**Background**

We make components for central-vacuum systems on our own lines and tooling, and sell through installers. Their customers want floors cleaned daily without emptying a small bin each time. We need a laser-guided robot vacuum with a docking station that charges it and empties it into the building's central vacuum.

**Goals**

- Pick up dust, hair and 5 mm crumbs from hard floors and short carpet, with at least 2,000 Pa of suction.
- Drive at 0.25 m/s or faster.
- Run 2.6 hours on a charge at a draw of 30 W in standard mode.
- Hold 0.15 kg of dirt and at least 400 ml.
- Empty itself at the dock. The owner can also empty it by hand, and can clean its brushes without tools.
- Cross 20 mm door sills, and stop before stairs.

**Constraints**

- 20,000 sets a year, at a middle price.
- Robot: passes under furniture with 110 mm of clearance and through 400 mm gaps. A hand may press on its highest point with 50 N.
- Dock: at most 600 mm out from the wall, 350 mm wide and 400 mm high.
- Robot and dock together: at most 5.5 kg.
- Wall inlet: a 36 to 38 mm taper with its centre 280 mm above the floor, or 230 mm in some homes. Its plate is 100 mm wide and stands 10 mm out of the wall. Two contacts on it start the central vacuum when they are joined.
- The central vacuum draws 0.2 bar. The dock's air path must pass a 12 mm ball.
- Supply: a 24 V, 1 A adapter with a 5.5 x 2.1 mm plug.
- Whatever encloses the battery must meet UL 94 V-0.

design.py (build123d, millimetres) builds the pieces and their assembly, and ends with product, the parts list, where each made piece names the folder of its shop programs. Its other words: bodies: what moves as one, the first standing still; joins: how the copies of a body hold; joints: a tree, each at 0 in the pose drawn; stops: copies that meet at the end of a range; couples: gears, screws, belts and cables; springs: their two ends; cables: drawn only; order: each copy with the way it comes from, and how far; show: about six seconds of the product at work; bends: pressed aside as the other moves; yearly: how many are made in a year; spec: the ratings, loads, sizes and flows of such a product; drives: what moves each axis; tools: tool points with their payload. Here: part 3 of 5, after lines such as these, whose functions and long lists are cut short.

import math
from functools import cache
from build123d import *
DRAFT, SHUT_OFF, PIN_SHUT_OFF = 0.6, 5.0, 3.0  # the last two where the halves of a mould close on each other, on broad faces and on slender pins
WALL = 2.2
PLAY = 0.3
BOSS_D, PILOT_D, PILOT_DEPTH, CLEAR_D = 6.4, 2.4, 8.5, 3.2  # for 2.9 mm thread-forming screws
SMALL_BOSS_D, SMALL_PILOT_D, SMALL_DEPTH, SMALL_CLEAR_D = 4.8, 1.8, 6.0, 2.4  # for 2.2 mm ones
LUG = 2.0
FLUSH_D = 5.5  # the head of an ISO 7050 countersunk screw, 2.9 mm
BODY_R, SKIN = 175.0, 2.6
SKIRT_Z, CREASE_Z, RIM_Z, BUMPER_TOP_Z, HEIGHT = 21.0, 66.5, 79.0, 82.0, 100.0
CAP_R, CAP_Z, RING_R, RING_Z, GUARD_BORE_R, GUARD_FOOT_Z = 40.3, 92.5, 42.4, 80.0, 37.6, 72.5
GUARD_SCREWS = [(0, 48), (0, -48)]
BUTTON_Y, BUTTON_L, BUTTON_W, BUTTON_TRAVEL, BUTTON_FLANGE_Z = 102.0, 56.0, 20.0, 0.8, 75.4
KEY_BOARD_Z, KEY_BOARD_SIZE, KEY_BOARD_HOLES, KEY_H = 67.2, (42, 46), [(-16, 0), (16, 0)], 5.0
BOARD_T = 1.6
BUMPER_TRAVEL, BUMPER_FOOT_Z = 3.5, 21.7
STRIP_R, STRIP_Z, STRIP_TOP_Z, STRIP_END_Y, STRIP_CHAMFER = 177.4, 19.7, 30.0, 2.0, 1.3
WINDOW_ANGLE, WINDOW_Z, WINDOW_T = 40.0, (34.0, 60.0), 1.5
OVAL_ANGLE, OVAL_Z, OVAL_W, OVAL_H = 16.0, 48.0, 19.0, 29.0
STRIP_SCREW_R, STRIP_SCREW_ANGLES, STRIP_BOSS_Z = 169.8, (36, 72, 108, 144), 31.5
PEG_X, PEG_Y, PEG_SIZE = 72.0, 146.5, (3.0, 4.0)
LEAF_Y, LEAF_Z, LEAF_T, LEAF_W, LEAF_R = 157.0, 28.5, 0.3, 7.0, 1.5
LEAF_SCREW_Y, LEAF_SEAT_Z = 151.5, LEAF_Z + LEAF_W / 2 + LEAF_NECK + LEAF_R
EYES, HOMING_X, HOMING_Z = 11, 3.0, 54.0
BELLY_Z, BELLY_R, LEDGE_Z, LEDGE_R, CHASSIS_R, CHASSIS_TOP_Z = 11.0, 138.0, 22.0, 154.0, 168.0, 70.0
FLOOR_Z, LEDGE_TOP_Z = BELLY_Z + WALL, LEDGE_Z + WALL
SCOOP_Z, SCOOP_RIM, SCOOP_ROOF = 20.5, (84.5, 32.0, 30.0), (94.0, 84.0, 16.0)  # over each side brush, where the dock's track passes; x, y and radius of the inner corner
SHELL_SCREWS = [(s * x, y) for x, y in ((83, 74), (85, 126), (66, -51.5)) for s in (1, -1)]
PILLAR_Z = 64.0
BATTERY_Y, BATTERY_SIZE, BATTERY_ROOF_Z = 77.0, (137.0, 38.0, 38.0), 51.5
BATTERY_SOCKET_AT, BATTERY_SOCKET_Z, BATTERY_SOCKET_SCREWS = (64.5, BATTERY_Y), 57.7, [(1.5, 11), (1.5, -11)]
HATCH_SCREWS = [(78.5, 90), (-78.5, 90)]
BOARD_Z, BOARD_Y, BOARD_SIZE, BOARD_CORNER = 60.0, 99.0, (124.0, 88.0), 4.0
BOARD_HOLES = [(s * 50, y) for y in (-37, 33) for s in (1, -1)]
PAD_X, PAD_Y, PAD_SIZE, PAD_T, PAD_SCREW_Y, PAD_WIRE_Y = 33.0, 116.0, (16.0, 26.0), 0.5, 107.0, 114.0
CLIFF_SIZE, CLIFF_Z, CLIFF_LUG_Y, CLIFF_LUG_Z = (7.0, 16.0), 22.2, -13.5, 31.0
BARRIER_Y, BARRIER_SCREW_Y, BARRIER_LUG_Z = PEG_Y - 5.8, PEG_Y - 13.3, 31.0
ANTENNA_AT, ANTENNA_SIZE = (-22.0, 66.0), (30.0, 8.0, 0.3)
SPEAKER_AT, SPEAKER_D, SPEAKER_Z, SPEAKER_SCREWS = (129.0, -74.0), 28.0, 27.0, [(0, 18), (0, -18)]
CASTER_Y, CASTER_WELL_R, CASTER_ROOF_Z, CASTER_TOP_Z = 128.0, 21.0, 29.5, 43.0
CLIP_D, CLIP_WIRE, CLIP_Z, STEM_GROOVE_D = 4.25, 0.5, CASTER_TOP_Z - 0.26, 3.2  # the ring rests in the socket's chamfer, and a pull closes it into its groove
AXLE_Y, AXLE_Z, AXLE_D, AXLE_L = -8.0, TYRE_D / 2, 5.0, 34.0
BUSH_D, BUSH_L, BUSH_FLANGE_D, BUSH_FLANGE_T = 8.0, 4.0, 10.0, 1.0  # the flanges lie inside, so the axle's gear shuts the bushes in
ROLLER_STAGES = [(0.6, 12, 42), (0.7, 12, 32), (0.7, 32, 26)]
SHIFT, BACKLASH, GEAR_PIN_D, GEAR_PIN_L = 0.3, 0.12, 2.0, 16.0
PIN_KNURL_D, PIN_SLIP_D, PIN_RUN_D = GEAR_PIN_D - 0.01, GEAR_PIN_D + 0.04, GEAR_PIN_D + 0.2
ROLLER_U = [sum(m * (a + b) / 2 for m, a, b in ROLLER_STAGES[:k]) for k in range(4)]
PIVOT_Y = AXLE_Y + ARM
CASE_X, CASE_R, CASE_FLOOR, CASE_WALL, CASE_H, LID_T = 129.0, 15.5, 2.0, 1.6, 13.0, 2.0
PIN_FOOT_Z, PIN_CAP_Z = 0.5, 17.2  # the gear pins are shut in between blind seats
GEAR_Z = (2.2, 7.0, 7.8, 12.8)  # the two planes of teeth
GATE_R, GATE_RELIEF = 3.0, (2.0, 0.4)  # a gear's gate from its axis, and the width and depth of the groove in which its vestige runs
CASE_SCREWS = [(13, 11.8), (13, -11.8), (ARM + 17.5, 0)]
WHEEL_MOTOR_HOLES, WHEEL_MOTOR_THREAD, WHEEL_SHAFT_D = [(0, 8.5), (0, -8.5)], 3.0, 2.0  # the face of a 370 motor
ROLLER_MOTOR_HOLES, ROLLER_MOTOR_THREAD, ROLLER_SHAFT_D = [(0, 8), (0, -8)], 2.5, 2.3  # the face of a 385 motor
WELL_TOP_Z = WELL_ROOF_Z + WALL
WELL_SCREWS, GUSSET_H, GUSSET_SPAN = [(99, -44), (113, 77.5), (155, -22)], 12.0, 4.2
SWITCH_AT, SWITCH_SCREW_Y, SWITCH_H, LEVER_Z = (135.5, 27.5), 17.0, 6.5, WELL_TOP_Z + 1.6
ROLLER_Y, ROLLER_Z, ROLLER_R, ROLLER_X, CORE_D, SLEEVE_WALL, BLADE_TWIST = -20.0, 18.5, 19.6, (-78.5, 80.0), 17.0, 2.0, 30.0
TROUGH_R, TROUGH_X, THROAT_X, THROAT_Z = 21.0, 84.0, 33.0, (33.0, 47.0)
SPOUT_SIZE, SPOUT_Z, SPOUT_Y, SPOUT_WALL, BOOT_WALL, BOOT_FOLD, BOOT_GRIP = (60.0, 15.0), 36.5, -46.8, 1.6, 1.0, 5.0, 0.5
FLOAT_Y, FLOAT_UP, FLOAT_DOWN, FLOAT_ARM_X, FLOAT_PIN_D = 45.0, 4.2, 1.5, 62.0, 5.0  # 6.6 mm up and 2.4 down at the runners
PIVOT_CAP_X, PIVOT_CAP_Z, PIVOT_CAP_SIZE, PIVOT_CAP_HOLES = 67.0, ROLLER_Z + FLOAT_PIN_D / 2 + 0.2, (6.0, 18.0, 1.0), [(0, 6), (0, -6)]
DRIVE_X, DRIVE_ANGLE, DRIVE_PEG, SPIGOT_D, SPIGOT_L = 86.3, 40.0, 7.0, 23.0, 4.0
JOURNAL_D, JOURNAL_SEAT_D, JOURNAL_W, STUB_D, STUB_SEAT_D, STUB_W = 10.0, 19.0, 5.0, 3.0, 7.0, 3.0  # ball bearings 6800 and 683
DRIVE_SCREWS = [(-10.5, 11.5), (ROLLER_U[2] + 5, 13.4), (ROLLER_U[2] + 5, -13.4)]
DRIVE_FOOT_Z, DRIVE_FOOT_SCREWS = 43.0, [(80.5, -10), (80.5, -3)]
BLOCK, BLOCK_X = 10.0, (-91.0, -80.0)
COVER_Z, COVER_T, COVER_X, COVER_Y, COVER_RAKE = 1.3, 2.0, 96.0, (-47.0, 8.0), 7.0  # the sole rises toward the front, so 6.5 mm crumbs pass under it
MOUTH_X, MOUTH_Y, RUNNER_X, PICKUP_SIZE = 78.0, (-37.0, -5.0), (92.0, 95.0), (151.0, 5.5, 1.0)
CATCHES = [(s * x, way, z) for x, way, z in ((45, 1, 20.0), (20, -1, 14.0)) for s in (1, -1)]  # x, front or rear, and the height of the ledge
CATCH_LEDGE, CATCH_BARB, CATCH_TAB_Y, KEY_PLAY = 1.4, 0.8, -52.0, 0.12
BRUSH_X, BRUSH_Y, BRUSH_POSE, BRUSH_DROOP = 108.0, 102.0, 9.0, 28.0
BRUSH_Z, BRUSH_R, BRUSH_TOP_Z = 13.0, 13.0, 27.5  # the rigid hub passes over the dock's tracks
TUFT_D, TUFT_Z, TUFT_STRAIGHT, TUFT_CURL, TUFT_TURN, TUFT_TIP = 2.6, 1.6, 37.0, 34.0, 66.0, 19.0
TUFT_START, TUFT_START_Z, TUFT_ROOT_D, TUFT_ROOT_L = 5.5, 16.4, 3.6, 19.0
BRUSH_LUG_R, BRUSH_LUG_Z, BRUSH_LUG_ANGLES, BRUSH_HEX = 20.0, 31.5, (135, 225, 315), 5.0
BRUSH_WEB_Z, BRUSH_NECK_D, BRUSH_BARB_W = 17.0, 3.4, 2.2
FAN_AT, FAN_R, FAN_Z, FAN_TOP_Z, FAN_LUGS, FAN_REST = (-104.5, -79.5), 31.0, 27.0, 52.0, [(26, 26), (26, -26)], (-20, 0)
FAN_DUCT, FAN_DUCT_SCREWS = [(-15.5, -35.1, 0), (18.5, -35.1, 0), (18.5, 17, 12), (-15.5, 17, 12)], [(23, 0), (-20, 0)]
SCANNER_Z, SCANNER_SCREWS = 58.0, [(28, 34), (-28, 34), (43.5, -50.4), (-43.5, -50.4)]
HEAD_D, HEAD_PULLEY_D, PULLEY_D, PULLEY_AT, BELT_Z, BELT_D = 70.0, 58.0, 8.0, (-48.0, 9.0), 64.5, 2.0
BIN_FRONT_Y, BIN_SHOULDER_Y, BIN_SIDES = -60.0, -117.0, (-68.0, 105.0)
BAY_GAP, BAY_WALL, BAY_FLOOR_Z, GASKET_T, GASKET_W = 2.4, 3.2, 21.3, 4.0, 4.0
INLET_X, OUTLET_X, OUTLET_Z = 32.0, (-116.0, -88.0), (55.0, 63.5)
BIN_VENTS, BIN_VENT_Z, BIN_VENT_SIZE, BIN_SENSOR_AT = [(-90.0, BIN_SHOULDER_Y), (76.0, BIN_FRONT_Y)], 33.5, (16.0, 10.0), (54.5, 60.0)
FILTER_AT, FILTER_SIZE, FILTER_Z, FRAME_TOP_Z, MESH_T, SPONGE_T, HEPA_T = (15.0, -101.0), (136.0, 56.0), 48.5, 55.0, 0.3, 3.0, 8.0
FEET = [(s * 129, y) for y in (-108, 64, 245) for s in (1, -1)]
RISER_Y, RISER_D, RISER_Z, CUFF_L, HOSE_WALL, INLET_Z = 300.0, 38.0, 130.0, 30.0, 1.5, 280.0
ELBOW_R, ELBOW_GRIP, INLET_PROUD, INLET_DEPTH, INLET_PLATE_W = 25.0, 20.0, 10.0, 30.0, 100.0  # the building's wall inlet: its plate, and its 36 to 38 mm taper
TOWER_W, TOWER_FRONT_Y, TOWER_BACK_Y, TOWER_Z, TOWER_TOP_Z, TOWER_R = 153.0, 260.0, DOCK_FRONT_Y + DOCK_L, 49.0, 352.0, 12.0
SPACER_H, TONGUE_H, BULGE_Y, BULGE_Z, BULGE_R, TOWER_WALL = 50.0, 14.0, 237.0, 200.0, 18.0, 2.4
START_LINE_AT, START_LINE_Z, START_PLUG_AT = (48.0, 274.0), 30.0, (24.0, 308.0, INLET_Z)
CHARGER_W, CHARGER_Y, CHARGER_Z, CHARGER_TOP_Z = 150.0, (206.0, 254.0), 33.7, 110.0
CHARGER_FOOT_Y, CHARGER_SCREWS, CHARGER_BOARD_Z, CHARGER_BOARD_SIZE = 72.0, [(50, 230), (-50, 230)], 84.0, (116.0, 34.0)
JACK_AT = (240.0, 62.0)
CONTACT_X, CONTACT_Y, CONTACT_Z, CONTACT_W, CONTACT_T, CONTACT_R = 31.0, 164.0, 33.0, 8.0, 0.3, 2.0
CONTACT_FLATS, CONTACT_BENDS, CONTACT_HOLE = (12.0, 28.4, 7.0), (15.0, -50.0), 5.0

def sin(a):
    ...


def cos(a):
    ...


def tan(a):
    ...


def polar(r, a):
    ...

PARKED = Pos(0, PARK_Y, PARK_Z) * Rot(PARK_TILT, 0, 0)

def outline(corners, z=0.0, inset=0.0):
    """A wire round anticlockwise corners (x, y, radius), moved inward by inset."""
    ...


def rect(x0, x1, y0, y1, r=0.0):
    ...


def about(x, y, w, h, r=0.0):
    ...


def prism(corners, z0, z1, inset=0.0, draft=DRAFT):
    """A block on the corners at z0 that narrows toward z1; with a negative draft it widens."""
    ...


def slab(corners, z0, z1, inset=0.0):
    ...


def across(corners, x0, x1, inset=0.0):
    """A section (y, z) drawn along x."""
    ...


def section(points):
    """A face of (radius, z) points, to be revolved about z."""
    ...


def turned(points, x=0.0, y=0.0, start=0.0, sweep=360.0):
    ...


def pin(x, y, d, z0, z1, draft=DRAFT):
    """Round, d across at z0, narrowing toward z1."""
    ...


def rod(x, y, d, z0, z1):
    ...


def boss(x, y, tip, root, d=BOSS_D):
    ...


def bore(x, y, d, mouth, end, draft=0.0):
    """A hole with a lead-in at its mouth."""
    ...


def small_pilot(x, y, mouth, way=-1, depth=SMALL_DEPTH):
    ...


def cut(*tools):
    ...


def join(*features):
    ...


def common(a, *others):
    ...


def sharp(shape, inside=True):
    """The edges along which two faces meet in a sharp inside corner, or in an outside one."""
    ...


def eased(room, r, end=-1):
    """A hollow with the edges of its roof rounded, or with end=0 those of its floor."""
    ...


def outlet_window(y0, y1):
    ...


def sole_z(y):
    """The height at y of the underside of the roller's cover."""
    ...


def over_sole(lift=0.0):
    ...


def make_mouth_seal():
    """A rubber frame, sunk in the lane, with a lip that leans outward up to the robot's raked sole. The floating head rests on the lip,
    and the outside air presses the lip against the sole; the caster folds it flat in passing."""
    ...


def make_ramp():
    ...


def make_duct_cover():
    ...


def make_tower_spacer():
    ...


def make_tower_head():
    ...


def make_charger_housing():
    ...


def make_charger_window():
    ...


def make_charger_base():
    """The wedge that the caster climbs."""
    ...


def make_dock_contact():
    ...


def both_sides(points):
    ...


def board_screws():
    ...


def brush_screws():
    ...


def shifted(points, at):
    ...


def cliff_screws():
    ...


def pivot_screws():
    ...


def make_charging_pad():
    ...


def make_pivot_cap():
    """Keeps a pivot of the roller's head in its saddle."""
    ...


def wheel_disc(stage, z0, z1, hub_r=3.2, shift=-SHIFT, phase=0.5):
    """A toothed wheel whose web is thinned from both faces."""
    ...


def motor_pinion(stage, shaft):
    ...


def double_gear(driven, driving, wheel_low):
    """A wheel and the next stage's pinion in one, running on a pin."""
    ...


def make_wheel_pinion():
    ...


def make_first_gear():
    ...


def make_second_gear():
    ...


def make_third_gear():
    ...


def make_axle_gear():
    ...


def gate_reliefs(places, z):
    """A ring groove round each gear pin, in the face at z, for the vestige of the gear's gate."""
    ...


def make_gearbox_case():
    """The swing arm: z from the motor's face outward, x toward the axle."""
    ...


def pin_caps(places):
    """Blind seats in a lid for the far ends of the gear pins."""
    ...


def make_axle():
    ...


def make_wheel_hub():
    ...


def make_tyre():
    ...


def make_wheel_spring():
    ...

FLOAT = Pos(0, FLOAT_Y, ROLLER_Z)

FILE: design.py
def trough(t=0.0):
    """The room round the roller and the hood behind it that leads to the spout, grown by t."""
    foot = BELLY_Z - (0 if t >= WALL else 1)
    wall = lambda way, z, r=0: (ROLLER_Y + way * (TROUGH_R - (z - BELLY_Z) * tan(DRAFT)), z, r)
    crown, roof = ROLLER_Z + TROUGH_R, SPOUT_Z + SPOUT_SIZE[1] / 2 + 0.6
    tunnel = across([wall(-1, 0), wall(1, 0), wall(1, crown, 20), wall(-1, crown, 20)], -100, 100, -t)
    hood = across([wall(-1, 0), (ROLLER_Y + 10, 0), (ROLLER_Y + 10, 30), (ROLLER_Y - 6, roof, 8), wall(-1, roof)], -60, 60, -t)
    return [common(room, prism(rect(-x, x, -60, 20), foot, 60, -t)) for room, x in ((tunnel, TROUGH_X), (hood, SPOUT_SIZE[0] / 2 + 1))]


def spout(y0, y1, grow=0.0, draft=DRAFT):
    return Plane.XZ * prism(about(0, SPOUT_Z, *SPOUT_SIZE, 3), -y0, -y1, -grow, draft)


def catch_y(way, out=0.0):
    """That far outside the housing's front or rear wall."""
    return ROLLER_Y + way * (TROUGH_R + WALL + out)


def float_arm(side):
    """A trailing arm with its pivot."""
    x, root = side * FLOAT_ARM_X, catch_y(1)
    shape = [(root - 6, BELLY_Z + 4), (root - 0.5, BELLY_Z + 1), (root + 4, ROLLER_Z), (FLOAT_Y + 3.5, ROLLER_Z), (FLOAT_Y + 3.3, ROLLER_Z + 4.5, 2), (root, ROLLER_Z + 12), (root - 6, ROLLER_Z + 12)]
    fin = common(across(shape, x - 2, x + 2), prism(rect(x - 1.4, x + 1.4, -10, 60), BELLY_Z, 40))
    pivot = turned([(0, -1.4), (FLOAT_PIN_D / 2 + 0.8, -1.4), (FLOAT_PIN_D / 2 + 0.8, 1.7), (FLOAT_PIN_D / 2, 1.7), (FLOAT_PIN_D / 2, 6.5), (FLOAT_PIN_D / 2 - 0.5, 7), (0, 7)])
    return [fin, Plane((x, FLOAT_Y, ROLLER_Z), z_dir=(side, 0, 0)) * pivot]

def end_slots(reach=0.6):
    """Open below: for the end block on the left, and for the gear case's spigot on the right."""
    block, spigot = BLOCK / 2 + 0.2, SPIGOT_D / 2 + 0.15
    return [across([(ROLLER_Y - w - 0.2, 8), (ROLLER_Y + w + 0.2, 8), (ROLLER_Y + w, ROLLER_Z + w, r), (ROLLER_Y - w, ROLLER_Z + w, r)], s * (TROUGH_X - 1), s * (TROUGH_X + WALL + reach)) for s, w, r in ((-1, block, 1), (1, spigot, spigot - 0.2))]


def make_roller_housing():
    with BuildPart() as housing:
        join(*trough(WALL))
        fillet([e for e in sharp(housing.part) if e.length > SPOUT_SIZE[0]], WALL / 2)
        # Spout for the boot, trailing arms, ledges for the cover's catches, and bosses for the gear case
        join(spout(catch_y(-1, -1.5), SPOUT_Y, SPOUT_WALL), *float_arm(1), *float_arm(-1))
        join(*(prism(rect(x - 4, x + 4, catch_y(way, -1), catch_y(way, CATCH_LEDGE)), BELLY_Z, z) for x, way, z in CATCHES), *(boss(x, y, DRIVE_FOOT_Z, 25, SMALL_BOSS_D) for x, y in DRIVE_FOOT_SCREWS))
        for room in trough():
            cut(room.fillet(WALL / 2, [e for e in sharp(room, inside=False) if (e @ 0.5).Z > BELLY_Z]))
        cut(spout(SPOUT_Y - 1, catch_y(-1, -4)), *end_slots())
        cut(*(small_pilot(x, y, DRIVE_FOOT_Z, depth=5.2) for x, y in DRIVE_FOOT_SCREWS))
    return housing.part


def boot_body(t=0.0, past=0.0):
    """The boot's passage, grown by t: the cuff on the spout, one fold, and the neck at the bay's wall."""
    wall, neck_z, shift = BIN_FRONT_Y + BAY_GAP + BAY_WALL - 0.3, sum(THROAT_Z) / 2, 0.6 * t
    cuff, neck = about(0, SPOUT_Z, *(v + 2 * (SPOUT_WALL - BOOT_GRIP) for v in SPOUT_SIZE), 4.1), rect(-THROAT_X, THROAT_X, *THROAT_Z, 2)
    fold = about(0, (SPOUT_Z + neck_z) / 2, *(v + 2 * BOOT_FOLD for v in SPOUT_SIZE), 7)
    rows = [(catch_y(-1, 0.2) + past, cuff), (SPOUT_Y - 0.2 + shift, cuff), (SPOUT_Y - 2.8 + shift, fold), (SPOUT_Y - 3.2 - shift, fold), (wall + 2 - shift, neck), (wall - past, neck)]
    return Plane.XZ * Solid.make_loft([outline(corners, -y, -t) for y, corners in rows], ruled=True)


def make_throat_boot():
    """A rubber bellows from the floating head to the bin: its cuff is stretched over the spout, and its flange is bonded to the bay's wall."""
    wall = BIN_FRONT_Y + BAY_GAP + BAY_WALL - 0.3
    with BuildPart() as boot:
        add(boot_body(BOOT_WALL))
        add(Plane.XZ * slab(rect(-THROAT_X, THROAT_X, *THROAT_Z, 2), -wall - BOOT_WALL, -wall, -GASKET_W))
        cut(boot_body(0, 1))
    return boot.part


def drive_outline():
    """The roller's gear case: x from the roller toward the motor."""
    end = ROLLER_U[3]
    return [(-12, -11.6, 11.5), (end + CASE_R, -CASE_R - 2.4, CASE_R), (end + CASE_R, CASE_R + 2.4, CASE_R), (-12, 11.6, 11.5)]


DRIVE = Plane((DRIVE_X, ROLLER_Y, ROLLER_Z), x_dir=(0, cos(DRIVE_ANGLE), sin(DRIVE_ANGLE)), z_dir=(1, 0, 0)).location
DRIVE_U = [ROLLER_U[3] - u for u in ROLLER_U]  # motor, double gear, idler, roller


def drive_lugs():
    """Each screw's ear, as a point on the case's wall and the screw's place."""
    return [((u * 0.8 if u < 0 else u, v * 0.8), (u, v)) for u, v in DRIVE_SCREWS]


def ear(a, b, z0, z1, draft=DRAFT):
    length, angle = math.dist(a, b), math.degrees(math.atan2(b[1] - a[1], b[0] - a[0]))
    return Pos(*a) * Rot(0, 0, angle) * prism(rect(-2.5, length + 2.5, -2.5, 2.5, 2.4), z0, z1, draft=draft)


def make_roller_gear_case():
    (x, y0), (_, y1) = DRIVE_FOOT_SCREWS
    flat = lambda y, z: tuple((DRIVE.inverse() * Pos(DRIVE_X, y, z)).position)[:2]
    strip = lambda a, b, c, d: [flat(a, c), flat(b, c), flat(b, d), flat(a, d)]
    with BuildPart() as case:
        add(prism(drive_outline(), CASE_H, 0))
        join(*(ear(a, b, CASE_H, CASE_H - 7.5) for a, b in drive_lugs()))
        # Spigot in the housing's end wall, which seats the drive gear's bearing, and the foot on its roof
        add(pin(0, 0, SPIGOT_D, 1, -SPIGOT_L))
        add(slab(strip(y0 - 3, y1 + 3, DRIVE_FOOT_Z, DRIVE_FOOT_Z + LUG), 1, x - 2.6 - DRIVE_X))
        add(prism(strip(y0 - 3, y0 + 1, DRIVE_FOOT_Z, DRIVE_FOOT_Z + LUG), CASE_H, 0.5, -0.2))
        cut(eased(prism(drive_outline(), CASE_H + 1, CASE_FLOOR, CASE_WALL), CASE_WALL / 2, 0), *(slab(strip(y - 1.2, y + 1.2, 40, 50), x + 1.2 - DRIVE_X, -12) for y in (y0, y1)))
        cut(bore(0, 0, JOURNAL_SEAT_D - 0.08, CASE_FLOOR, CASE_FLOOR - JOURNAL_W), rod(0, 0, JOURNAL_SEAT_D - 3, -SPIGOT_L - 1, 0), rod(DRIVE_U[0], 0, 10.2, -1, 5), *(rod(DRIVE_U[0] + u, v, ROLLER_MOTOR_THREAD + 0.2, -1, 5) for u, v in ROLLER_MOTOR_HOLES),
            *(bore(u, 0, PIN_SLIP_D, CASE_FLOOR, PIN_FOOT_Z) for u in DRIVE_U[1:3]), *gate_reliefs(DRIVE_U[1:2], CASE_FLOOR), *(small_pilot(u, v, CASE_H) for u, v in DRIVE_SCREWS))
    return case.part


def make_roller_gear_lid():
    top = CASE_H + LID_T
    with BuildPart() as lid:
        join(slab(drive_outline(), CASE_H, top), *(ear(a, b, CASE_H, top, 0) for a, b in drive_lugs()), pin(0, 0, STUB_SEAT_D + 3.6, top - 1, PIN_CAP_Z))
        cut(bore(0, 0, STUB_SEAT_D - 0.04, CASE_H, CASE_H + STUB_W), rod(0, 0, STUB_SEAT_D - 1.6, CASE_H, CASE_H + STUB_W + 0.2), *(rod(u, v, SMALL_CLEAR_D, 10, 20) for u, v in DRIVE_SCREWS))
        pin_caps(DRIVE_U[1:3])
        cut(*gate_reliefs(DRIVE_U[2:3], CASE_H))
    return lid.part


def make_roller_pinion():
    return motor_pinion(ROLLER_STAGES[0], ROLLER_SHAFT_D)


def make_roller_gear():
    return double_gear(*ROLLER_STAGES[0:2], True)


def make_roller_idler():
    with BuildPart() as gear:
        add(wheel_disc(ROLLER_STAGES[1], GEAR_Z[2], GEAR_Z[3], GATE_R + 0.7))
        add(boss(0, 0, GEAR_Z[0], GEAR_Z[2] + 1, 3.85))
        cut(bore(0, 0, PIN_RUN_D, GEAR_Z[3], 0))
    return gear.part


def make_roller_drive_gear():
    peg = (ROLLER_X[1] - DRIVE_X + 0.3, ROLLER_X[1] - DRIVE_X - 4.5)
    with BuildPart() as gear:
        add(wheel_disc(ROLLER_STAGES[2], GEAR_Z[2], GEAR_Z[3], 8, SHIFT, 0))
        # Journals for the two ball bearings, each with a shoulder for the inner ring
        seat, stub, end = JOURNAL_D / 2 + 0.015, STUB_D / 2 + 0.015, CASE_H + STUB_W
        join(boss(0, 0, CASE_FLOOR, GEAR_Z[2], JOURNAL_D + 2), turned([(0, peg[0]), (seat - 0.3, peg[0]), (seat, CASE_FLOOR - JOURNAL_W), (seat, CASE_FLOOR), (0, CASE_FLOOR)]),
             turned([(0, GEAR_Z[3]), (stub + 0.5, GEAR_Z[3]), (stub + 0.5, CASE_H), (stub, CASE_H), (stub, end - 0.5), (stub - 0.3, end - 0.2), (0, end - 0.2)]))
        add(prism(about(0, 0, DRIVE_PEG, DRIVE_PEG, 1), *peg))
        cut(pin(0, 0, 4.6, peg[1] - 1, GEAR_Z[3] - 2))
    return gear.part


def make_roller_core():
    """z along the roller, from its middle."""
    left, right = ROLLER_X
    with BuildPart() as core:
        revolve(section([(0, right), (CORE_D / 2, right), (CORE_D / 2, left), (6.78, left), (6.45, left + 0.3), (6.45, left + 5.5), (5.9, left + 5.5), (5.9, left + 6), (4.6, right - 10), (0, right - 10)]), Axis.Z)
        cut(prism(about(0, 0, DRIVE_PEG + 0.5, DRIVE_PEG + 0.5, 1), right + 1, right - 7.5))
    return core.part


def make_roller_sleeve():
    """Two V-shaped blades and two rows of rubber bristles."""
    r, half = CORE_D / 2 + SLEEVE_WALL, -ROLLER_X[0] - 1
    with BuildPart() as sleeve:
        add(rod(0, 0, 2 * r, -half, half))
        for way in (1, -1):
            join(*(Solid.extrude_linear_with_rotation(Face(outline(rect(s * (r - 1), s * ROLLER_R, -0.8, 0.8))), (0, 0, 0), (0, 0, way * (half - 0.5)), way * BLADE_TWIST).rotate(Axis.Z, 90 - BLADE_TWIST / 2) for s in (1, -1)))
        join(*(Solid.make_cone(1.4, 0.9, ROLLER_R - r + 1, Plane((*polar(r - 1, a), z), z_dir=(*polar(1, a), 0)))
               for z in range(-72, 73, 8) for a in (BLADE_TWIST * (abs(z) / half - 0.5), 180 + BLADE_TWIST * (abs(z) / half - 0.5))))
        cut(rod(0, 0, CORE_D + 0.04, -half - 1, half + 1))
    return sleeve.part


def make_roller_end_block():
    with BuildPart() as block:
        add(prism(about(0, 0, BLOCK, BLOCK, 1.5), *BLOCK_X))
        add(rod(0, 0, 6.4, BLOCK_X[1], ROLLER_X[0] + 0.5))
        cut(bore(0, 0, 3.96, ROLLER_X[0] + 0.5, BLOCK_X[0] - 1), pin(0, 0, 4.6, BLOCK_X[0], BLOCK_X[0] + 5, 2))
    return block.part


def catch_windows():
    """Under the barbs, where the mould forms them; the three faces on which it shuts lean."""
    def window(x, way, z):
        more = z * tan(PIN_SHUT_OFF)
        return Solid.make_loft([outline(rect(x - 3.1 - more, x + 3.1 + more, catch_y(way, -0.1 - more), catch_y(way, CATCH_LEDGE + 0.2 + z * tan(DRAFT)))),
                                outline(rect(x - 3.1, x + 3.1, catch_y(way, -0.1), catch_y(way, CATCH_LEDGE + 0.2)), z)], ruled=True)
    return [window(*catch) for catch in CATCHES]


def make_roller_cover():
    """A raked sole under the roller. It hangs on two hooks in front, and on two catches behind that a finger pulls open by their tabs."""
    (low, high), rear, inside = (TROUGH_X + 0.2, TROUGH_X + 2), COVER_Y[0], over_sole(COVER_T / 2)
    on_sole = lambda corners, z: common(prism(corners, z, 0, draft=-DRAFT), inside)
    with BuildPart() as cover:
        add(common(over_sole(), slab(rect(-COVER_X, COVER_X, *COVER_Y, 2), 0, BELLY_Z)) - over_sole(COVER_T))
        # A collar up to the housing, with a key in each corner; inside it a slope leads the dirt up from the pickup lip
        add(on_sole(rect(-high, high, catch_y(-1), catch_y(1)), BELLY_Z))
        slope = [(MOUTH_Y[0], PICKUP_SIZE[1]), (catch_y(1, -WALL), sole_z(catch_y(1, -WALL)) + COVER_T + 0.1), (catch_y(1, 0.1 - WALL), BELLY_Z + 0.1), (catch_y(-1, 0.1 - WALL), BELLY_Z + 0.1), (catch_y(-1, -WALL), PICKUP_SIZE[1] + 1)]
        cut(common(across(slope, -high, high), prism(rect(-low, low, *COVER_Y), FLOOR_Z, 0)))
        fillet([e for e in sharp(cover.part) if e.length > TROUGH_X], 0.9)
        for s, way in ((1, 1), (1, -1), (-1, 1), (-1, -1)):
            join(on_sole(rect(s * (low - 1.8), s * (low - 0.5), catch_y(way, -WALL - 4), catch_y(way, -WALL - KEY_PLAY), 0.6), FLOOR_Z),
                 on_sole(rect(s * (low - 1.7), s * (low + 0.5), catch_y(way, -WALL - 3.9), catch_y(way, 0.5 - WALL)), BELLY_Z))
        cut(slab(rect(-MOUTH_X, MOUTH_X, *MOUTH_Y, 2), 0, BELLY_Z))
        # Room for the gear case; saddle, tongue and end stop of the roller's end block
        cut(DRIVE * rod(0, 0, SPIGOT_D + 2 * PLAY, -SPIGOT_L - PLAY, 1), DRIVE * slab(drive_outline(), 0, CASE_H, -PLAY))
        join(on_sole(rect(BLOCK_X[0] - 1, BLOCK_X[1] - 3, ROLLER_Y - 0.7, ROLLER_Y + 0.7), ROLLER_Z - BLOCK / 2 - 0.1), slab(rect(-low, -high, ROLLER_Y - 5, ROLLER_Y + 5), BELLY_Z, ROLLER_Z - BLOCK / 2 - PLAY),
             on_sole(rect(BLOCK_X[0] - 1.9, BLOCK_X[0] - 0.4, ROLLER_Y - 4, ROLLER_Y + 4), ROLLER_Z + 2))
        # Runners on the floor, and above them the pads that meet the belly when the head is right up
        runner = [(rear, COVER_Z + 1), (rear, COVER_Z - 0.3), (rear + 1.2, 0), (rear + 4, 0), (rear + 14, sole_z(rear + 14) + 1)]
        belly = FLOAT * Rot(FLOAT_UP, 0, 0) * FLOAT.inverse() * slab(rect(-120, 120, -80, 0), BELLY_Z, 30)
        for s in (1, -1):
            x0, x1 = (s * x for x in RUNNER_X)
            join(common(across(runner, x0, x1), slab(rect(-COVER_X, COVER_X, *COVER_Y, 2), 0, BELLY_Z)), slab(rect(x0, x1, rear + 1, rear + 5), COVER_Z + 1.5, BELLY_Z) - belly)
        for x, way, z in CATCHES:
            at = lambda out: catch_y(way, CATCH_LEDGE + out)
            if way < 0:
                add(slab(rect(x - 6, x + 6, CATCH_TAB_Y, rear + 1, 1), COVER_Z + 0.15, COVER_Z + COVER_T))
                cut(*(slab(rect(x + s * 6, x + s * 7.2, CATCH_TAB_Y, catch_y(way, 0.2)), 0, BELLY_Z) for s in (1, -1)))
            barb = [(at(-CATCH_BARB), z), (at(0.6), z), (at(0.6), z + 3), (at(0.2), z + 3), (at(-CATCH_BARB), z + 0.6)][::way]
            join(on_sole(rect(x - 4, x + 4, at(0.2), at(1.2)), z + 3), across(barb, x - 3, x + 3))
        cut(*catch_windows())
    return cover.part


# Side brushes and fan duct


def tuft_root():
    """Where a tuft leaves the hub, z along it."""
    return Plane((TUFT_START, 0, TUFT_START_Z), x_dir=(0, 1, 0), z_dir=(cos(BRUSH_DROOP), 0, -sin(BRUSH_DROOP)))


def tuft_grooves():
    r = TUFT_ROOT_D / 2 + 0.03
    roof = lambda x: (x, TUFT_START_Z + r / cos(BRUSH_DROOP) - (x - TUFT_START) * tan(BRUSH_DROOP))
    start, end = TUFT_START - 1, BRUSH_R + 1
    return [Rot(0, 0, 120 * k) * (Plane.XZ * slab([(start, 0), (end, 0), roof(end), roof(start)], -r, r)) for k in range(3)]


def make_brush_hub():
    neck, rim, crown = 4.5, BRUSH_Z + 2.8, SCOOP_Z - PLAY
    with BuildPart() as hub:
        # A conical skirt on the neck, with three sockets under it
        revolve(section([(0, BRUSH_Z), (BRUSH_R - 0.6, BRUSH_Z), (BRUSH_R, BRUSH_Z + 0.6), (BRUSH_R - 0.05, rim), (neck + 0.1, crown), (neck, BRUSH_TOP_Z), (0, BRUSH_TOP_Z)]), Axis.Z)
        hollow = turned([(neck, BRUSH_Z - 1), (BRUSH_R - 1.6, BRUSH_Z - 1), (BRUSH_R - 1.7, rim - 1), (neck + 0.1, crown - 1.9)])
        cut(hollow - [Rot(0, 0, 120 * k) * prism(rect(0, BRUSH_R, -3.1, 3.1), BRUSH_Z - 2, crown, draft=-DRAFT) for k in range(3)])
        # Grooves for the tufts, the socket for the gearmotor's hexagon, and the web that its split head snaps through
        cut(*tuft_grooves(), pin(0, 0, 5.6, 0, BRUSH_WEB_Z), rod(0, 0, BRUSH_NECK_D + 0.2, 0, BRUSH_TOP_Z))
        with BuildSketch(Plane.XY.offset(BRUSH_TOP_Z)):
            RegularPolygon(BRUSH_HEX / 2 + 0.14, 6, major_radius=False)
        extrude(amount=BRUSH_WEB_Z + LUG - BRUSH_TOP_Z, taper=DRAFT, mode=Mode.SUBTRACT)
    return hub.part


def make_fan_duct():
    """A hood from the bin's outlet to the fan's eye."""
    rear, top = FAN_DUCT[0][1], OUTLET_Z[1] + LUG
    with BuildPart() as duct:
        add(prism(FAN_DUCT, FAN_TOP_Z, top))
        add(prism(rect(FAN_DUCT[0][0] + 0.2, FAN_DUCT[1][0] - 0.2, rear + 0.14, rear + 1.9), top - 1, top + 2.5))
        join(*(slab(rect(x * 0.6, x + math.copysign(3, x), y - 3, y + 3, 2), FAN_TOP_Z, FAN_TOP_Z + LUG) for x, y in FAN_DUCT_SCREWS))
        cut(eased(prism(FAN_DUCT, FAN_TOP_Z - 1, OUTLET_Z[1] + 0.2, LUG - 0.2), LUG / 2), Pos(-FAN_AT[0], 0) * outlet_window(rear - 1, rear + 3), *(rod(x, y, SMALL_CLEAR_D, 40, 60) for x, y in FAN_DUCT_SCREWS))
    return duct.part


# Die-cut pieces

FLATS = {  # width, height, corner, opening, thickness
    "pickup lip": (*PICKUP_SIZE[:2], 0.5, None, PICKUP_SIZE[2]),  # wipes the floor behind the roller
    "inlet gasket": (2 * (INLET_X + GASKET_W + 1), THROAT_Z[1] - THROAT_Z[0] + 2 * GASKET_W, 3, (2 * INLET_X + 2, THROAT_Z[1] - THROAT_Z[0], 1), GASKET_T),
    "outlet gasket": (OUTLET_X[1] - OUTLET_X[0] + 2 * GASKET_W, OUTLET_Z[1] - OUTLET_Z[0] + 2 * GASKET_W, 2, (OUTLET_X[1] - OUTLET_X[0], OUTLET_Z[1] - OUTLET_Z[0], 1), GASKET_T),
    "sponge": (FILTER_SIZE[0] - 0.4, FILTER_SIZE[1] - 0.4, 3, None, SPONGE_T),
    "vent flap": (BIN_VENT_SIZE[0] + 8, BIN_VENT_SIZE[1] + 8, 3, None, 2.0),  # hangs shut; it lifts 0.15 mm at the 0.3 kPa that the fan leaves in the bin, and 4 mm at the central vacuum's 8
    "fan mount": (9.6, 9.6, 4.7, (3.2, 3.2, 1.5), 1.25 * LUG),
    "felt washer": (21, 21, 10.4, (JOURNAL_D + 0.4, JOURNAL_D + 0.4, JOURNAL_D / 2 + 0.1), 2.0),
}


def die_cut(name):
    w, h, r, opening, t = FLATS[name]
    with BuildPart() as flat:
        with BuildSketch():
            RectangleRounded(w, h, r)
            if opening:
                RectangleRounded(*opening, mode=Mode.SUBTRACT)
        extrude(amount=t)
    return flat.part


def make_pickup_lip():
    return die_cut("pickup lip")


def make_inlet_gasket():
    return die_cut("inlet gasket")


def make_outlet_gasket():
    return die_cut("outlet gasket")


def make_sponge():
    return die_cut("sponge")


def make_vent_flap():
    return die_cut("vent flap")


def make_fan_mount():
    return die_cut("fan mount")


def make_felt_washer():
    return die_cut("felt washer")


# Bare circuit boards

CHARGER_BOARD_HOLES = [(x, 0) for x, _ in CHARGER_SCREWS]


def bare_board(size, holes, d):
    with BuildPart() as board:
        with BuildSketch():
            RectangleRounded(*size, BOARD_CORNER)
            with Locations(*holes):
                Circle(d / 2, mode=Mode.SUBTRACT)
        extrude(amount=BOARD_T)
    return board.part


def make_main_board():
    return bare_board(BOARD_SIZE, BOARD_HOLES, CLEAR_D)


def make_button_board():
    return bare_board(KEY_BOARD_SIZE, KEY_BOARD_HOLES, SMALL_CLEAR_D)


def make_charger_board():
    return bare_board(CHARGER_BOARD_SIZE, CHARGER_BOARD_HOLES, CLEAR_D)


# Bought parts


def built(*features, less=()):
    with BuildPart() as part:
        join(*features)
        if less:
            cut(*less)
    return part.part


def make_screw(d=2.9, length=9.5, head=5.5, high=2.4, point=2.3):
    return built(turned([(0, -length), (0.3 if point > 1 else d / 2 - point, -length), (d / 2, point - length), (d / 2, 0), (head / 2, 0), (head / 2, 0.55 * high), (head / 3, high), (0, high)]),
                 less=[slab(about(0, 0, *size), 0.5 * high, high) for size in ((d, d / 4), (d / 4, d))])


def make_flush_screw(d=2.9, length=9.5):
    return built(turned([(0, -length), (0.3, -length), (d / 2, 2.3 - length), (d / 2, (d - FLUSH_D) / 2), (FLUSH_D / 2, 0), (0, 0)]), less=[slab(about(0, 0, *size), -1, 0) for size in ((d, d / 4), (d / 4, d))])


def make_dowel(d, length):
    return built(turned([(0, 0), (0.4 * d, 0), (d / 2, d / 10), (d / 2, length - d / 10), (0.4 * d, length), (0, length)]))


def make_ring(inner, outer, length):
    return built(turned([(inner / 2, 0), (outer / 2, 0), (outer / 2, length), (inner / 2, length)]))


def make_bush():
    r = AXLE_D / 2 + 0.025
    return built(turned([(r, 0), (BUSH_FLANGE_D / 2, 0), (BUSH_FLANGE_D / 2, BUSH_FLANGE_T), (BUSH_D / 2, BUSH_FLANGE_T), (BUSH_D / 2, BUSH_L), (r, BUSH_L)]))


def make_motor(d, length, spigot, shaft, holes, thread):
    """A can motor behind its face at z = 0."""
    r = shaft / 2 + 0.05
    return built(turned([(r, 1.8), (spigot / 2, 1.8), (spigot / 2, 0), (d / 2 - 0.8, 0), (d / 2, -0.8), (d / 2, -length), (3.2, -length), (3.2, -length - 1), (r, -length - 1)]),
                 less=[rod(u, v, thread, 0, -4) for u, v in holes])


def make_rotor(shaft, length):
    return built(rod(0, 0, shaft, -length, GEAR_Z[1] + 0.3))


WHEEL_MOTOR_L, ROLLER_MOTOR_L = 30.8, 38.0


def make_encoder_board():
    z = -WHEEL_MOTOR_L
    return built(rod(0, 0, 23, z, z - 1.2), slab(about(0, 9, 10, 3.5), z - 1.2, z - 5.5), *(slab(about(*polar(8.6, a), 3, 3), z - 1.2, z - 4) for a in (-45, -135)), less=[rod(0, 0, 7, 0, -40)])


def make_drop_switch():
    y = SWITCH_AT[1]
    return built(slab(about(0, y, 5.8, 12.8), WELL_TOP_Z, WELL_TOP_Z + SWITCH_H), slab(rect(-2.5, 2.5, SWITCH_SCREW_Y - 2.5, y), WELL_TOP_Z + SWITCH_H - 1.5, WELL_TOP_Z + SWITCH_H),
                 less=[rod(0, SWITCH_SCREW_Y, SMALL_CLEAR_D, 0, 99), slab(rect(-3, 3, y - 5, y - 4.7), LEVER_Z - 1, LEVER_Z + 1)])


def make_switch_lever():
    """The arm's horn presses it 1.5 mm aside when the wheel hangs free."""
    y, nose = SWITCH_AT[1], CASE_X + CASE_H + 1.5 - SWITCH_AT[0]
    return built(slab([(-2.9, y - 5), (3.3, y - 5), (nose, y + 10), (nose - 2.2, y + 13.5), (nose - 2.5, y + 13.4), (nose - 0.3, y + 10), (3.05, y - 4.7), (-2.9, y - 4.7)], -1, 1))


def make_drop_sensor():
    return built(slab(about(0, 0, *CLIFF_SIZE, 0.5), CLIFF_Z, CLIFF_LUG_Z + 1.5), slab(rect(-2.5, 2.5, CLIFF_LUG_Y - 2.5, 0), CLIFF_LUG_Z, CLIFF_LUG_Z + 1.5),
                 less=[rod(0, CLIFF_LUG_Y, SMALL_CLEAR_D, 0, 99), *(rod(0, y, 4, CLIFF_Z, CLIFF_Z + 1.5) for y in (-4, 4))])


def make_light_barrier():
    top = BARRIER_LUG_Z + 1.5
    return built(slab(about(0, BARRIER_Y, 11, 6), LEDGE_TOP_Z + PLAY, top), slab(rect(-2.5, 2.5, BARRIER_SCREW_Y - 2.5, BARRIER_Y), BARRIER_LUG_Z, top),
                 less=[rod(0, BARRIER_SCREW_Y, SMALL_CLEAR_D, 0, 99), slab(about(0, BARRIER_Y + 2, 4, 6), 0, BARRIER_LUG_Z - 0.5)])


def make_sensor_strip():
    """A flexible board behind the bumper's windows, with the collision sensors, the wall sensor, and a left and a right receiver for the dock's beams, each down its own tunnel."""
    z0, z1 = WINDOW_Z[0] + 1, WINDOW_Z[1] - 0.5
    inner = lambda z: BODY_R - SKIN + (171.9 - BODY_R + SKIN) * (z - BUMPER_FOOT_Z) / (CREASE_Z - 0.5 - BUMPER_FOOT_Z) - 0.02
    eyes = [Rot(0, 0, a) * slab(rect(171.9, 172.9, -3, 3), 44, 50) for a in (OVAL_ANGLE, *(45 + 90 * k / (EYES - 1) for k in range(EYES)))]
    return built(turned([(inner(z0) - 0.6, z0), (inner(z0), z0), (inner(z1), z1), (inner(z1) - 0.6, z1)], start=12, sweep=130), *eyes, slab(rect(-7, 7, 164, 171.6), HOMING_Z - 3, HOMING_Z + 3),
                 less=[Plane.XZ * rod(s * HOMING_X, HOMING_Z, 3.5, -166, -175) for s in (1, -1)])


def make_speaker():
    return built(turned([(0, 2), (10, 1), (12, 0), (SPEAKER_D / 2, 0), (SPEAKER_D / 2, 3.5), (8, 3.5), (8, 7), (0, 7)]), slab(about(0, 0, 5, 41, 2), 2, 3.5), less=[rod(x, y, SMALL_CLEAR_D, 0, 9) for x, y in SPEAKER_SCREWS])


def battery_blades():
    return [slab(about(x, y, 4, 0.6), BATTERY_ROOF_Z - 6, BATTERY_ROOF_Z + 1) for x, y in shifted([(0, -4), (0, 0), (0, 4)], BATTERY_SOCKET_AT)]


def make_battery():
    """It plugs onto the socket's blades as it is pushed up into its bay, and fits one way only."""
    length, w, h = BATTERY_SIZE
    return built(across(about(BATTERY_Y, FLOOR_Z + h / 2, w, h, 9), -length / 2, length / 2), less=battery_blades())


def make_battery_socket():
    (x, y), z, screws = BATTERY_SOCKET_AT, BATTERY_SOCKET_Z, shifted(BATTERY_SOCKET_SCREWS, BATTERY_SOCKET_AT)
    return built(slab(about(x, y, 6, 14), BATTERY_ROOF_Z, z), slab(about(screws[0][0], y, 5, 27, 2), z, z + 1.5), *battery_blades(), less=[rod(*p, SMALL_CLEAR_D, z - 1, z + 2) for p in screws])


def make_bin_sensor():
    """On the bay's wall; it reads the magnet in the bin's lid."""
    x, z = BIN_SENSOR_AT
    wall = BIN_FRONT_Y + BAY_GAP + BAY_WALL - (z - 4 - BELLY_Z) * tan(DRAFT)
    return built(slab(rect(x - 5, x + 5, wall, wall + 2.5), z - 4, z + 4))


def make_antenna():
    """Stuck on the bay's wall, away from the motors and the battery."""
    (x, z), (w, h, t) = ANTENNA_AT, ANTENNA_SIZE
    wall = BIN_FRONT_Y + BAY_GAP + BAY_WALL - (z - h / 2 - BELLY_Z) * tan(DRAFT)
    return built(slab(rect(x - w / 2, x + w / 2, wall, wall + t), z - h / 2, z + h / 2))


def make_brush_motor():
    z = BRUSH_LUG_Z
    return built(rod(0, 0, 32, z - 3, z + 8), rod(*polar(3.5, 225), 24.4, z + 8, z + 26), *(Rot(0, 0, a) * slab(rect(10, BRUSH_LUG_R + 3, -3, 3, 2.5), z, z + LUG) for a in BRUSH_LUG_ANGLES),
                 less=[rod(0, 0, 6.1, z - 4, z + 3), *(rod(*polar(BRUSH_LUG_R, a), CLEAR_D, 0, z + 5) for a in BRUSH_LUG_ANGLES)])


def make_brush_shaft():
    r, z = BRUSH_NECK_D / 2, BRUSH_WEB_Z
    with BuildPart() as shaft:
        add(rod(0, 0, 6, BRUSH_TOP_Z, BRUSH_LUG_Z + 3))
        with BuildSketch(Plane.XY.offset(BRUSH_TOP_Z)):
            RegularPolygon(BRUSH_HEX / 2, 6, major_radius=False)
        extrude(amount=-8)
        # The split head that snaps through the hub; its flats let the closed halves pass the hole
        add(common(turned([(0, z - 2.4), (r - 0.2, z - 2.4), (r + 0.5, z - 0.7), (r + 0.5, z - 0.4), (r, z + 0.1), (r, z + 3.5), (0, z + 3.5)]), slab(about(0, 0, 8, BRUSH_BARB_W), 0, BRUSH_TOP_Z)))
        cut(slab(about(0, 0, 1.3, 8), 0, z + 7.5))
    return shaft.part


def make_tuft(side=1):
    knee = TUFT_START + (TUFT_START_Z - TUFT_Z) / tan(BRUSH_DROOP)
    with BuildPart() as tuft:
        with BuildLine() as slope:
            FilletPolyline((TUFT_START, 0, TUFT_START_Z), (knee, 0, TUFT_Z), (TUFT_STRAIGHT, 0, TUFT_Z), radius=10)
        with BuildLine(Plane.XY.offset(TUFT_Z)) as flat:
            curl = CenterArc((TUFT_STRAIGHT, side * TUFT_CURL), TUFT_CURL, -side * 90, side * TUFT_TURN)
            PolarLine(curl @ 1, TUFT_TIP, side * TUFT_TURN)
        with BuildSketch(tuft_root()):
            Circle(TUFT_D / 2)
        sweep(path=Wire([*slope.edges(), *flat.edges()]))
        add(tuft_root() * turned([(0, 0), (TUFT_ROOT_D / 2, 0), (TUFT_ROOT_D / 2, TUFT_ROOT_L / 2), (TUFT_D / 2 + 0.2, TUFT_ROOT_L), (0, TUFT_ROOT_L)]))
    return tuft.part


def make_fan_housing():
    top, rear = FAN_TOP_Z, FAN_DUCT[0][1]
    return built(rod(0, 0, 2 * FAN_R, FAN_Z, top), slab(rect(-44, 0, 10, FAN_R - 0.5), FAN_Z + 2, top - 2), slab(rect(FAN_DUCT[0][0], FAN_DUCT[1][0], rear, 0), top - 2, top),
                 *(Rot(0, 0, math.degrees(math.atan2(y, x))) * slab(rect(25, math.hypot(x, y) + 3.5, -3.5, 3.5, 3), FAN_Z, FAN_Z + 1.5) for x, y in FAN_LUGS),
                 less=[rod(0, 0, 2 * FAN_R - 3.6, FAN_Z + 7, top - 6), rod(0, 0, 26, top - 7, top + 1), slab(rect(-45, 0, 12, FAN_R - 2.5), FAN_Z + 7, top - 6), rod(0, 0, 3.1, FAN_Z + 2, top),
                       *(rod(x, y, CLEAR_D, 0, FAN_Z + 5) for x, y in FAN_LUGS), *(rod(x, y, SMALL_PILOT_D, top - 5.2, top) for x, y in FAN_DUCT_SCREWS)])


def make_fan_impeller():
    z = FAN_Z + 8
    return built(rod(0, 0, 3, FAN_Z + 2, z), turned([(0, z), (25, z), (25, z + 1), (8, z + 2), (3, z + 8), (0, z + 8)]), *(Rot(0, 0, 40 * k) * Pos(12, 0) * Rot(0, 0, -50) * slab(rect(0, 15, -0.5, 0.5), z + 0.5, z + 11) for k in range(9)))


SCANNER_BEARING_Z = SCANNER_Z + 3.5

def make_scanner_base():
    z, z1 = SCANNER_Z, SCANNER_Z + LUG
    return built(rod(0, 0, 76, z, z1), rod(*PULLEY_AT, 28, z, z1), rod(0, 0, 28, z1, SCANNER_BEARING_Z), rod(0, 0, 25, z1, SCANNER_BEARING_Z + 7.5), *(ear((x / 2, y / 2), (x, y), z, z1, 0).fuse(rod(x, y, 8, z, z1)) for x, y in SCANNER_SCREWS),
                 less=[rod(*PULLEY_AT, 6.6, 0, 99), rod(0, 0, 19, z1, 99), *(rod(x, y, CLEAR_D, 0, 99) for x, y in SCANNER_SCREWS)])


def make_scanner_head():
    z, r, p = SCANNER_BEARING_Z, HEAD_D / 2, HEAD_PULLEY_D / 2
    return built(turned([(18.5, z), (p + 1, z), (p + 1, BELT_Z - 1.6), (p, BELT_Z - 1.2), (p, BELT_Z + 1.2), (p + 1, BELT_Z + 1.6), (p + 1, z + 8), (r, z + 10), (r, HEIGHT - 4.5), (r - 1, HEIGHT - 3.5), (0, HEIGHT - 3.5), (0, z + 9), (17, z + 9), (17, z + 7), (18.5, z + 7)]),
                 less=[Plane.XZ * rod(x, 86.3, d, -28, -40) for x, d in ((-12, 6), (12, 9))])


def make_scanner_motor():
    return built(rod(0, 0, 24.4, SCANNER_Z - 12.3, SCANNER_Z), rod(0, 0, 6.4, SCANNER_Z, SCANNER_Z + 1.5), less=[rod(0, 0, 2.1, SCANNER_Z - 10, 99)])


def make_scanner_pulley():
    r = PULLEY_D / 2
    return built(turned([(0, SCANNER_Z - 10), (1, SCANNER_Z - 10), (1, BELT_Z - 2.5), (r + 1, BELT_Z - 2.5), (r + 1, BELT_Z - 1.6), (r, BELT_Z - 1.2), (r, BELT_Z + 1.2), (r + 1, BELT_Z + 1.6), (r + 1, BELT_Z + 2.5), (0, BELT_Z + 2.5)]))


def make_scanner_belt():
    with BuildPart() as belt:
        with BuildSketch(Plane.XY.offset(BELT_Z - BELT_D / 2)):
            for grow, mode in ((BELT_D, Mode.ADD), (0, Mode.SUBTRACT)):
                big, small, far = HEAD_PULLEY_D / 2 + grow, PULLEY_D / 2 + grow, math.hypot(*PULLEY_AT)
                a = math.degrees(math.acos((big - small) / far))
                on_small = lambda angle: (far + small * cos(angle), small * sin(angle))
                with BuildLine():
                    ThreePointArc(polar(big, a), (-big, 0), polar(big, -a))
                    Line(polar(big, -a), on_small(-a))
                    ThreePointArc(on_small(-a), on_small(0), on_small(a))
                    Line(on_small(a), polar(big, a))
                make_face(mode=mode)
        extrude(amount=BELT_D)
    return belt.part


def make_hepa_filter():
    return built(slab(about(0, 0, *FILTER_SIZE, 3), 0, HEPA_T), less=[slab(about(x, 0, 1.6, FILTER_SIZE[1] - 6), 1, HEPA_T + 1) for x in range(-60, 61, 8)])


def make_clip():
    """An open ring of spring wire."""
    return built(Solid.revolve(Face(Wire.make_circle(CLIP_WIRE / 2, Plane.XZ.shift_origin((CLIP_D / 2, 0, 0)))), 300, Axis.Z))


def make_start_plug():
    """Goes into the elbow, whose two strips meet the start contacts of the wall inlet."""
    return built(Plane.XZ * turned([(0, 0), (2, 0), (3, -3), (3, -14), (1.25, -14), (1.25, -24), (0.6, -25), (0, -25)]))


def make_jack():
    return built(turned([(1, 0), (1, -8), (2.8, -8), (2.8, 2), (5, 2), (5, 0), (4, 0), (4, -8), (3.25, -8), (3.25, -13), (0, -13), (0, 0)]))


def make_jack_nut():
    with BuildPart() as nut:
        with BuildSketch():
            RegularPolygon(6.5, 6, major_radius=False)
            Circle(4, mode=Mode.SUBTRACT)
        extrude(amount=4)
    return nut.part


HOSE_D, HOSE_BORE, HOSE_TOP_Z, INLET_Y = RISER_D - 2 + 2 * HOSE_WALL, RISER_D - 4, INLET_Z - ELBOW_R - 3, TOWER_BACK_Y - INLET_PROUD


def make_hose():
    """Cut to length, from the riser straight up into the elbow."""
    with BuildPart() as hose:
        join(rod(0, RISER_Y, HOSE_D, RISER_Z, HOSE_TOP_Z), rod(0, RISER_Y, RISER_D + 5, RISER_Z - CUFF_L, RISER_Z + 4))
        cut(rod(0, RISER_Y, HOSE_BORE, 0, INLET_Z), boss(0, RISER_Y, RISER_Z, RISER_Z - CUFF_L - 1, RISER_D - 0.84))
    return hose.part


def make_inlet_elbow():
    """Takes the hose from below; its tapered spigot, with a contact strip on each side, wedges into the wall inlet."""
    along = lambda x, shape: Plane((x, 0, INLET_Z), z_dir=(0, 1, 0)) * shape
    (plug_x, plug_y, _), bore_r = START_PLUG_AT, HOSE_BORE / 2
    with BuildPart() as elbow:
        with BuildLine(Plane.YZ):
            FilletPolyline((RISER_Y, HOSE_TOP_Z), (RISER_Y, INLET_Z), (INLET_Y, INLET_Z), radius=ELBOW_R)
        with BuildSketch(Plane.XY.offset(HOSE_TOP_Z)):
            with Locations((0, RISER_Y)):
                Circle(HOSE_D / 2)
                Circle(bore_r, mode=Mode.SUBTRACT)
        sweep()
        grip, mouth = HOSE_D / 2 - 0.03, HOSE_TOP_Z - ELBOW_GRIP
        add(turned([(grip + 0.6, mouth), (grip + 2, mouth), (grip + 2, HOSE_TOP_Z + 2), (grip - 1, HOSE_TOP_Z + 2), (grip - 1, HOSE_TOP_Z), (grip, HOSE_TOP_Z), (grip, mouth + 1)], 0, RISER_Y))
        add(along(0, turned([(bore_r + 1, INLET_Y - 6), (22, INLET_Y - 6), (22, INLET_Y), (RISER_D / 2, INLET_Y), (RISER_D / 2 - 1, INLET_Y + INLET_DEPTH), (bore_r - 1, INLET_Y + INLET_DEPTH), (bore_r, INLET_Y), (bore_r + 1, INLET_Y)])))
        join(along(plug_x, rod(0, 0, 8, plug_y + 14, INLET_Y)), *(slab(rect(s * (bore_r + 1), s * (RISER_D / 2), INLET_Y, INLET_Y + INLET_DEPTH / 2), INLET_Z - 3, INLET_Z + 3) for s in (1, -1)))
        cut(along(plug_x, rod(0, 0, 2.46, plug_y, plug_y + 25.5)))
    return elbow.part


# Where the pieces stand

SIDES = {"right": 1, "left": -1}
FLIP = Rot(180, 0, 0)
ARMS = [PARKED * Plane((s * CASE_X, PIVOT_Y, AXLE_Z), x_dir=(0, -1, 0), z_dir=(s, 0, 0)).location for s in SIDES.values()]
ROLLER = PARKED * Plane((0, ROLLER_Y, ROLLER_Z), x_dir=(0, cos(DRIVE_ANGLE), sin(DRIVE_ANGLE)), z_dir=(1, 0, 0)).location
ROLLER_GEARS = [PARKED * DRIVE * Pos(u, 0) * Rot(0, 0, 180) for u in DRIVE_U]
BRUSHES = [PARKED * Pos(s * BRUSH_X, BRUSH_Y) for s in SIDES.values()]
BRUSH_HUBS = [place * Rot(0, 0, 90 + s * (BRUSH_POSE - 90)) for place, s in zip(BRUSHES, SIDES.values())]
CASTER, FAN = PARKED * Pos(0, CASTER_Y), PARKED * Pos(*FAN_AT)
PAD_Z = BELLY_Z - PAD_T
THROAT_MID, OUTLET_MID = sum(THROAT_Z) / 2, (sum(OUTLET_X) / 2, sum(OUTLET_Z) / 2)


def down(points, z):
    return [PARKED * Pos(x, y, z) for x, y in points]


def up(points, z):
    return [PARKED * Pos(x, y, z) * FLIP for x, y in points]


SCREWS = {
    "shell": up(SHELL_SCREWS, PILLAR_Z - LUG), "wheel housings": down(both_sides(WELL_SCREWS), AXLE_Z + LUG), "board": down(board_screws(), BOARD_Z + BOARD_T),
    "brush motors": down(brush_screws(), BRUSH_LUG_Z + LUG), "fan": down(shifted(FAN_LUGS, FAN_AT), FAN_Z + 1.5), "scanner": down(SCANNER_SCREWS, SCANNER_Z + LUG),
}
FLUSH_SCREWS = {"hatch": up(HATCH_SCREWS, BELLY_Z - LUG), "strip": up([polar(STRIP_SCREW_R, a) for a in STRIP_SCREW_ANGLES], STRIP_Z)}
SMALL_SCREWS = {
    "right gearbox": [ARMS[0] * Pos(u, v, CASE_H + LID_T) for u, v in CASE_SCREWS], "left gearbox": [ARMS[1] * Pos(u, v, CASE_H + LID_T) for u, v in CASE_SCREWS],
    "roller gearbox": [PARKED * DRIVE * Pos(u, v, CASE_H + LID_T) for u, v in DRIVE_SCREWS], "roller drive": down(DRIVE_FOOT_SCREWS, DRIVE_FOOT_Z + LUG),
    "switches": down(both_sides([(SWITCH_AT[0], SWITCH_SCREW_Y)]), WELL_TOP_Z + SWITCH_H), "drop sensors": down(cliff_screws(), CLIFF_LUG_Z + 1.5),
    "barriers": down(both_sides([(PEG_X, BARRIER_SCREW_Y)]), BARRIER_LUG_Z + 1.5), "speaker": down(shifted(SPEAKER_SCREWS, SPEAKER_AT), SPEAKER_Z + 3.5),
    "leaf": down([(0, LEAF_SCREW_Y)], LEAF_SEAT_Z + LEAF_T), "pads": up(both_sides([(PAD_X, PAD_SCREW_Y)]), PAD_Z), "duct": down(shifted(FAN_DUCT_SCREWS, FAN_AT), FAN_TOP_Z + LUG),
    "pivots": down(pivot_screws(), PIVOT_CAP_Z + PIVOT_CAP_SIZE[2]), "guard": down(GUARD_SCREWS, GUARD_FOOT_Z + LUG), "button board": up(shifted(KEY_BOARD_HOLES, (0, BUTTON_Y)), KEY_BOARD_Z),
    "battery socket": down(shifted(BATTERY_SOCKET_SCREWS, BATTERY_SOCKET_AT), BATTERY_SOCKET_Z + 1.5),
    "contacts": [Pos(s * CONTACT_X, CONTACT_Y - CONTACT_HOLE, CONTACT_Z + CONTACT_T) for s in (1, -1)],
}

if __name__ == "__main__":
    screw, small_screw, long_screw, motor_screw = make_screw(), make_screw(2.2, 6.5, 4.2, 1.8, 1.8), make_screw(length=13), make_screw(WHEEL_MOTOR_THREAD, 5, 5.6, 2.4, 0.4)
    flush_screw, roller_motor_screw = make_flush_screw(), make_screw(ROLLER_MOTOR_THREAD, 5, 5, 2.1, 0.35)
    gear_pin, hinge_pin, bush, foot = make_dowel(GEAR_PIN_D, GEAR_PIN_L), make_dowel(GEAR_PIN_D, 12), make_bush(), built(pin(0, 0, 10, 0, -3, 15), pin(0, 0, 7.8, 0, 4, 2))
    spacer, contact, pad, flap, fan_mount = make_tower_spacer(), make_dock_contact(), make_charging_pad(), make_vent_flap(), make_fan_mount()
    case, axle, hub, tyre, wheel_spring = make_gearbox_case(), make_axle(), make_wheel_hub(), make_tyre(), make_wheel_spring()
    pinion, first, second, third, axle_gear = make_wheel_pinion(), make_first_gear(), make_second_gear(), make_third_gear(), make_axle_gear()
    wheel_motor, wheel_rotor = make_motor(24.4, WHEEL_MOTOR_L, 6.4, WHEEL_SHAFT_D, WHEEL_MOTOR_HOLES, WHEEL_MOTOR_THREAD), make_rotor(WHEEL_SHAFT_D, WHEEL_MOTOR_L + 5.5)
    encoder_board, encoder_disc = make_encoder_board(), make_ring(WHEEL_SHAFT_D - 0.03, 12, 2.5)
    switch, lever, drop_sensor, barrier = make_drop_switch(), make_switch_lever(), make_drop_sensor(), make_light_barrier()
    brush_motor, brush_shaft, brush_hub, tuft, left_tuft = make_brush_motor(), make_brush_shaft(), make_brush_hub(), make_tuft(), make_tuft(-1)
    pivot_cap = make_pivot_cap()
    key = PARKED * Pos(0, BUTTON_Y, KEY_BOARD_Z + BOARD_T)
    jack = Pos(-CHARGER_W / 2 + 0.5, *JACK_AT) * Rot(0, -90, 0)
    assembly = Compound(children=[
        Location() * make_ramp(),  # Ramp-1
        Location() * make_duct_cover(),  # Duct cover-1
        PARKED * make_mouth_seal(),  # Mouth seal-1
        *[Pos(x, y, 3) * foot for x, y in FEET],  # Foot
        *[Pos(0, 0, TOWER_Z + k * SPACER_H) * spacer for k in range(2)],  # Tower spacer
        Pos(0, TOWER_BACK_Y) * Rot(90, 0, 0) * make_tower_head(),  # Tower head-1
        Location() * make_hose(),  # Hose-1
        Location() * make_inlet_elbow(),  # Inlet elbow-1
        Pos(*START_PLUG_AT) * make_start_plug(),  # Start plug-1
        Location() * make_charger_base(),  # Charger base-1
        Location() * make_charger_housing(),  # Charger housing-1
        Location() * make_charger_window(),  # Charger window-1
        Pos(0, CHARGER_SCREWS[0][1], CHARGER_BOARD_Z) * make_charger_board(),  # Charger board-1
        *[Pos(s * CONTACT_X, CONTACT_Y, CONTACT_Z) * Rot(0, 0, -90) * contact for s in (1, -1)],  # Dock contact
        jack * make_jack(),  # Jack-1
        jack * Pos(0, 0, -SKIN - 4.2) * make_jack_nut(),  # Jack nut-1
        *[Pos(x, y, CHARGER_BOARD_Z - LUG) * FLIP * long_screw for x, y in CHARGER_SCREWS],  # Long screw
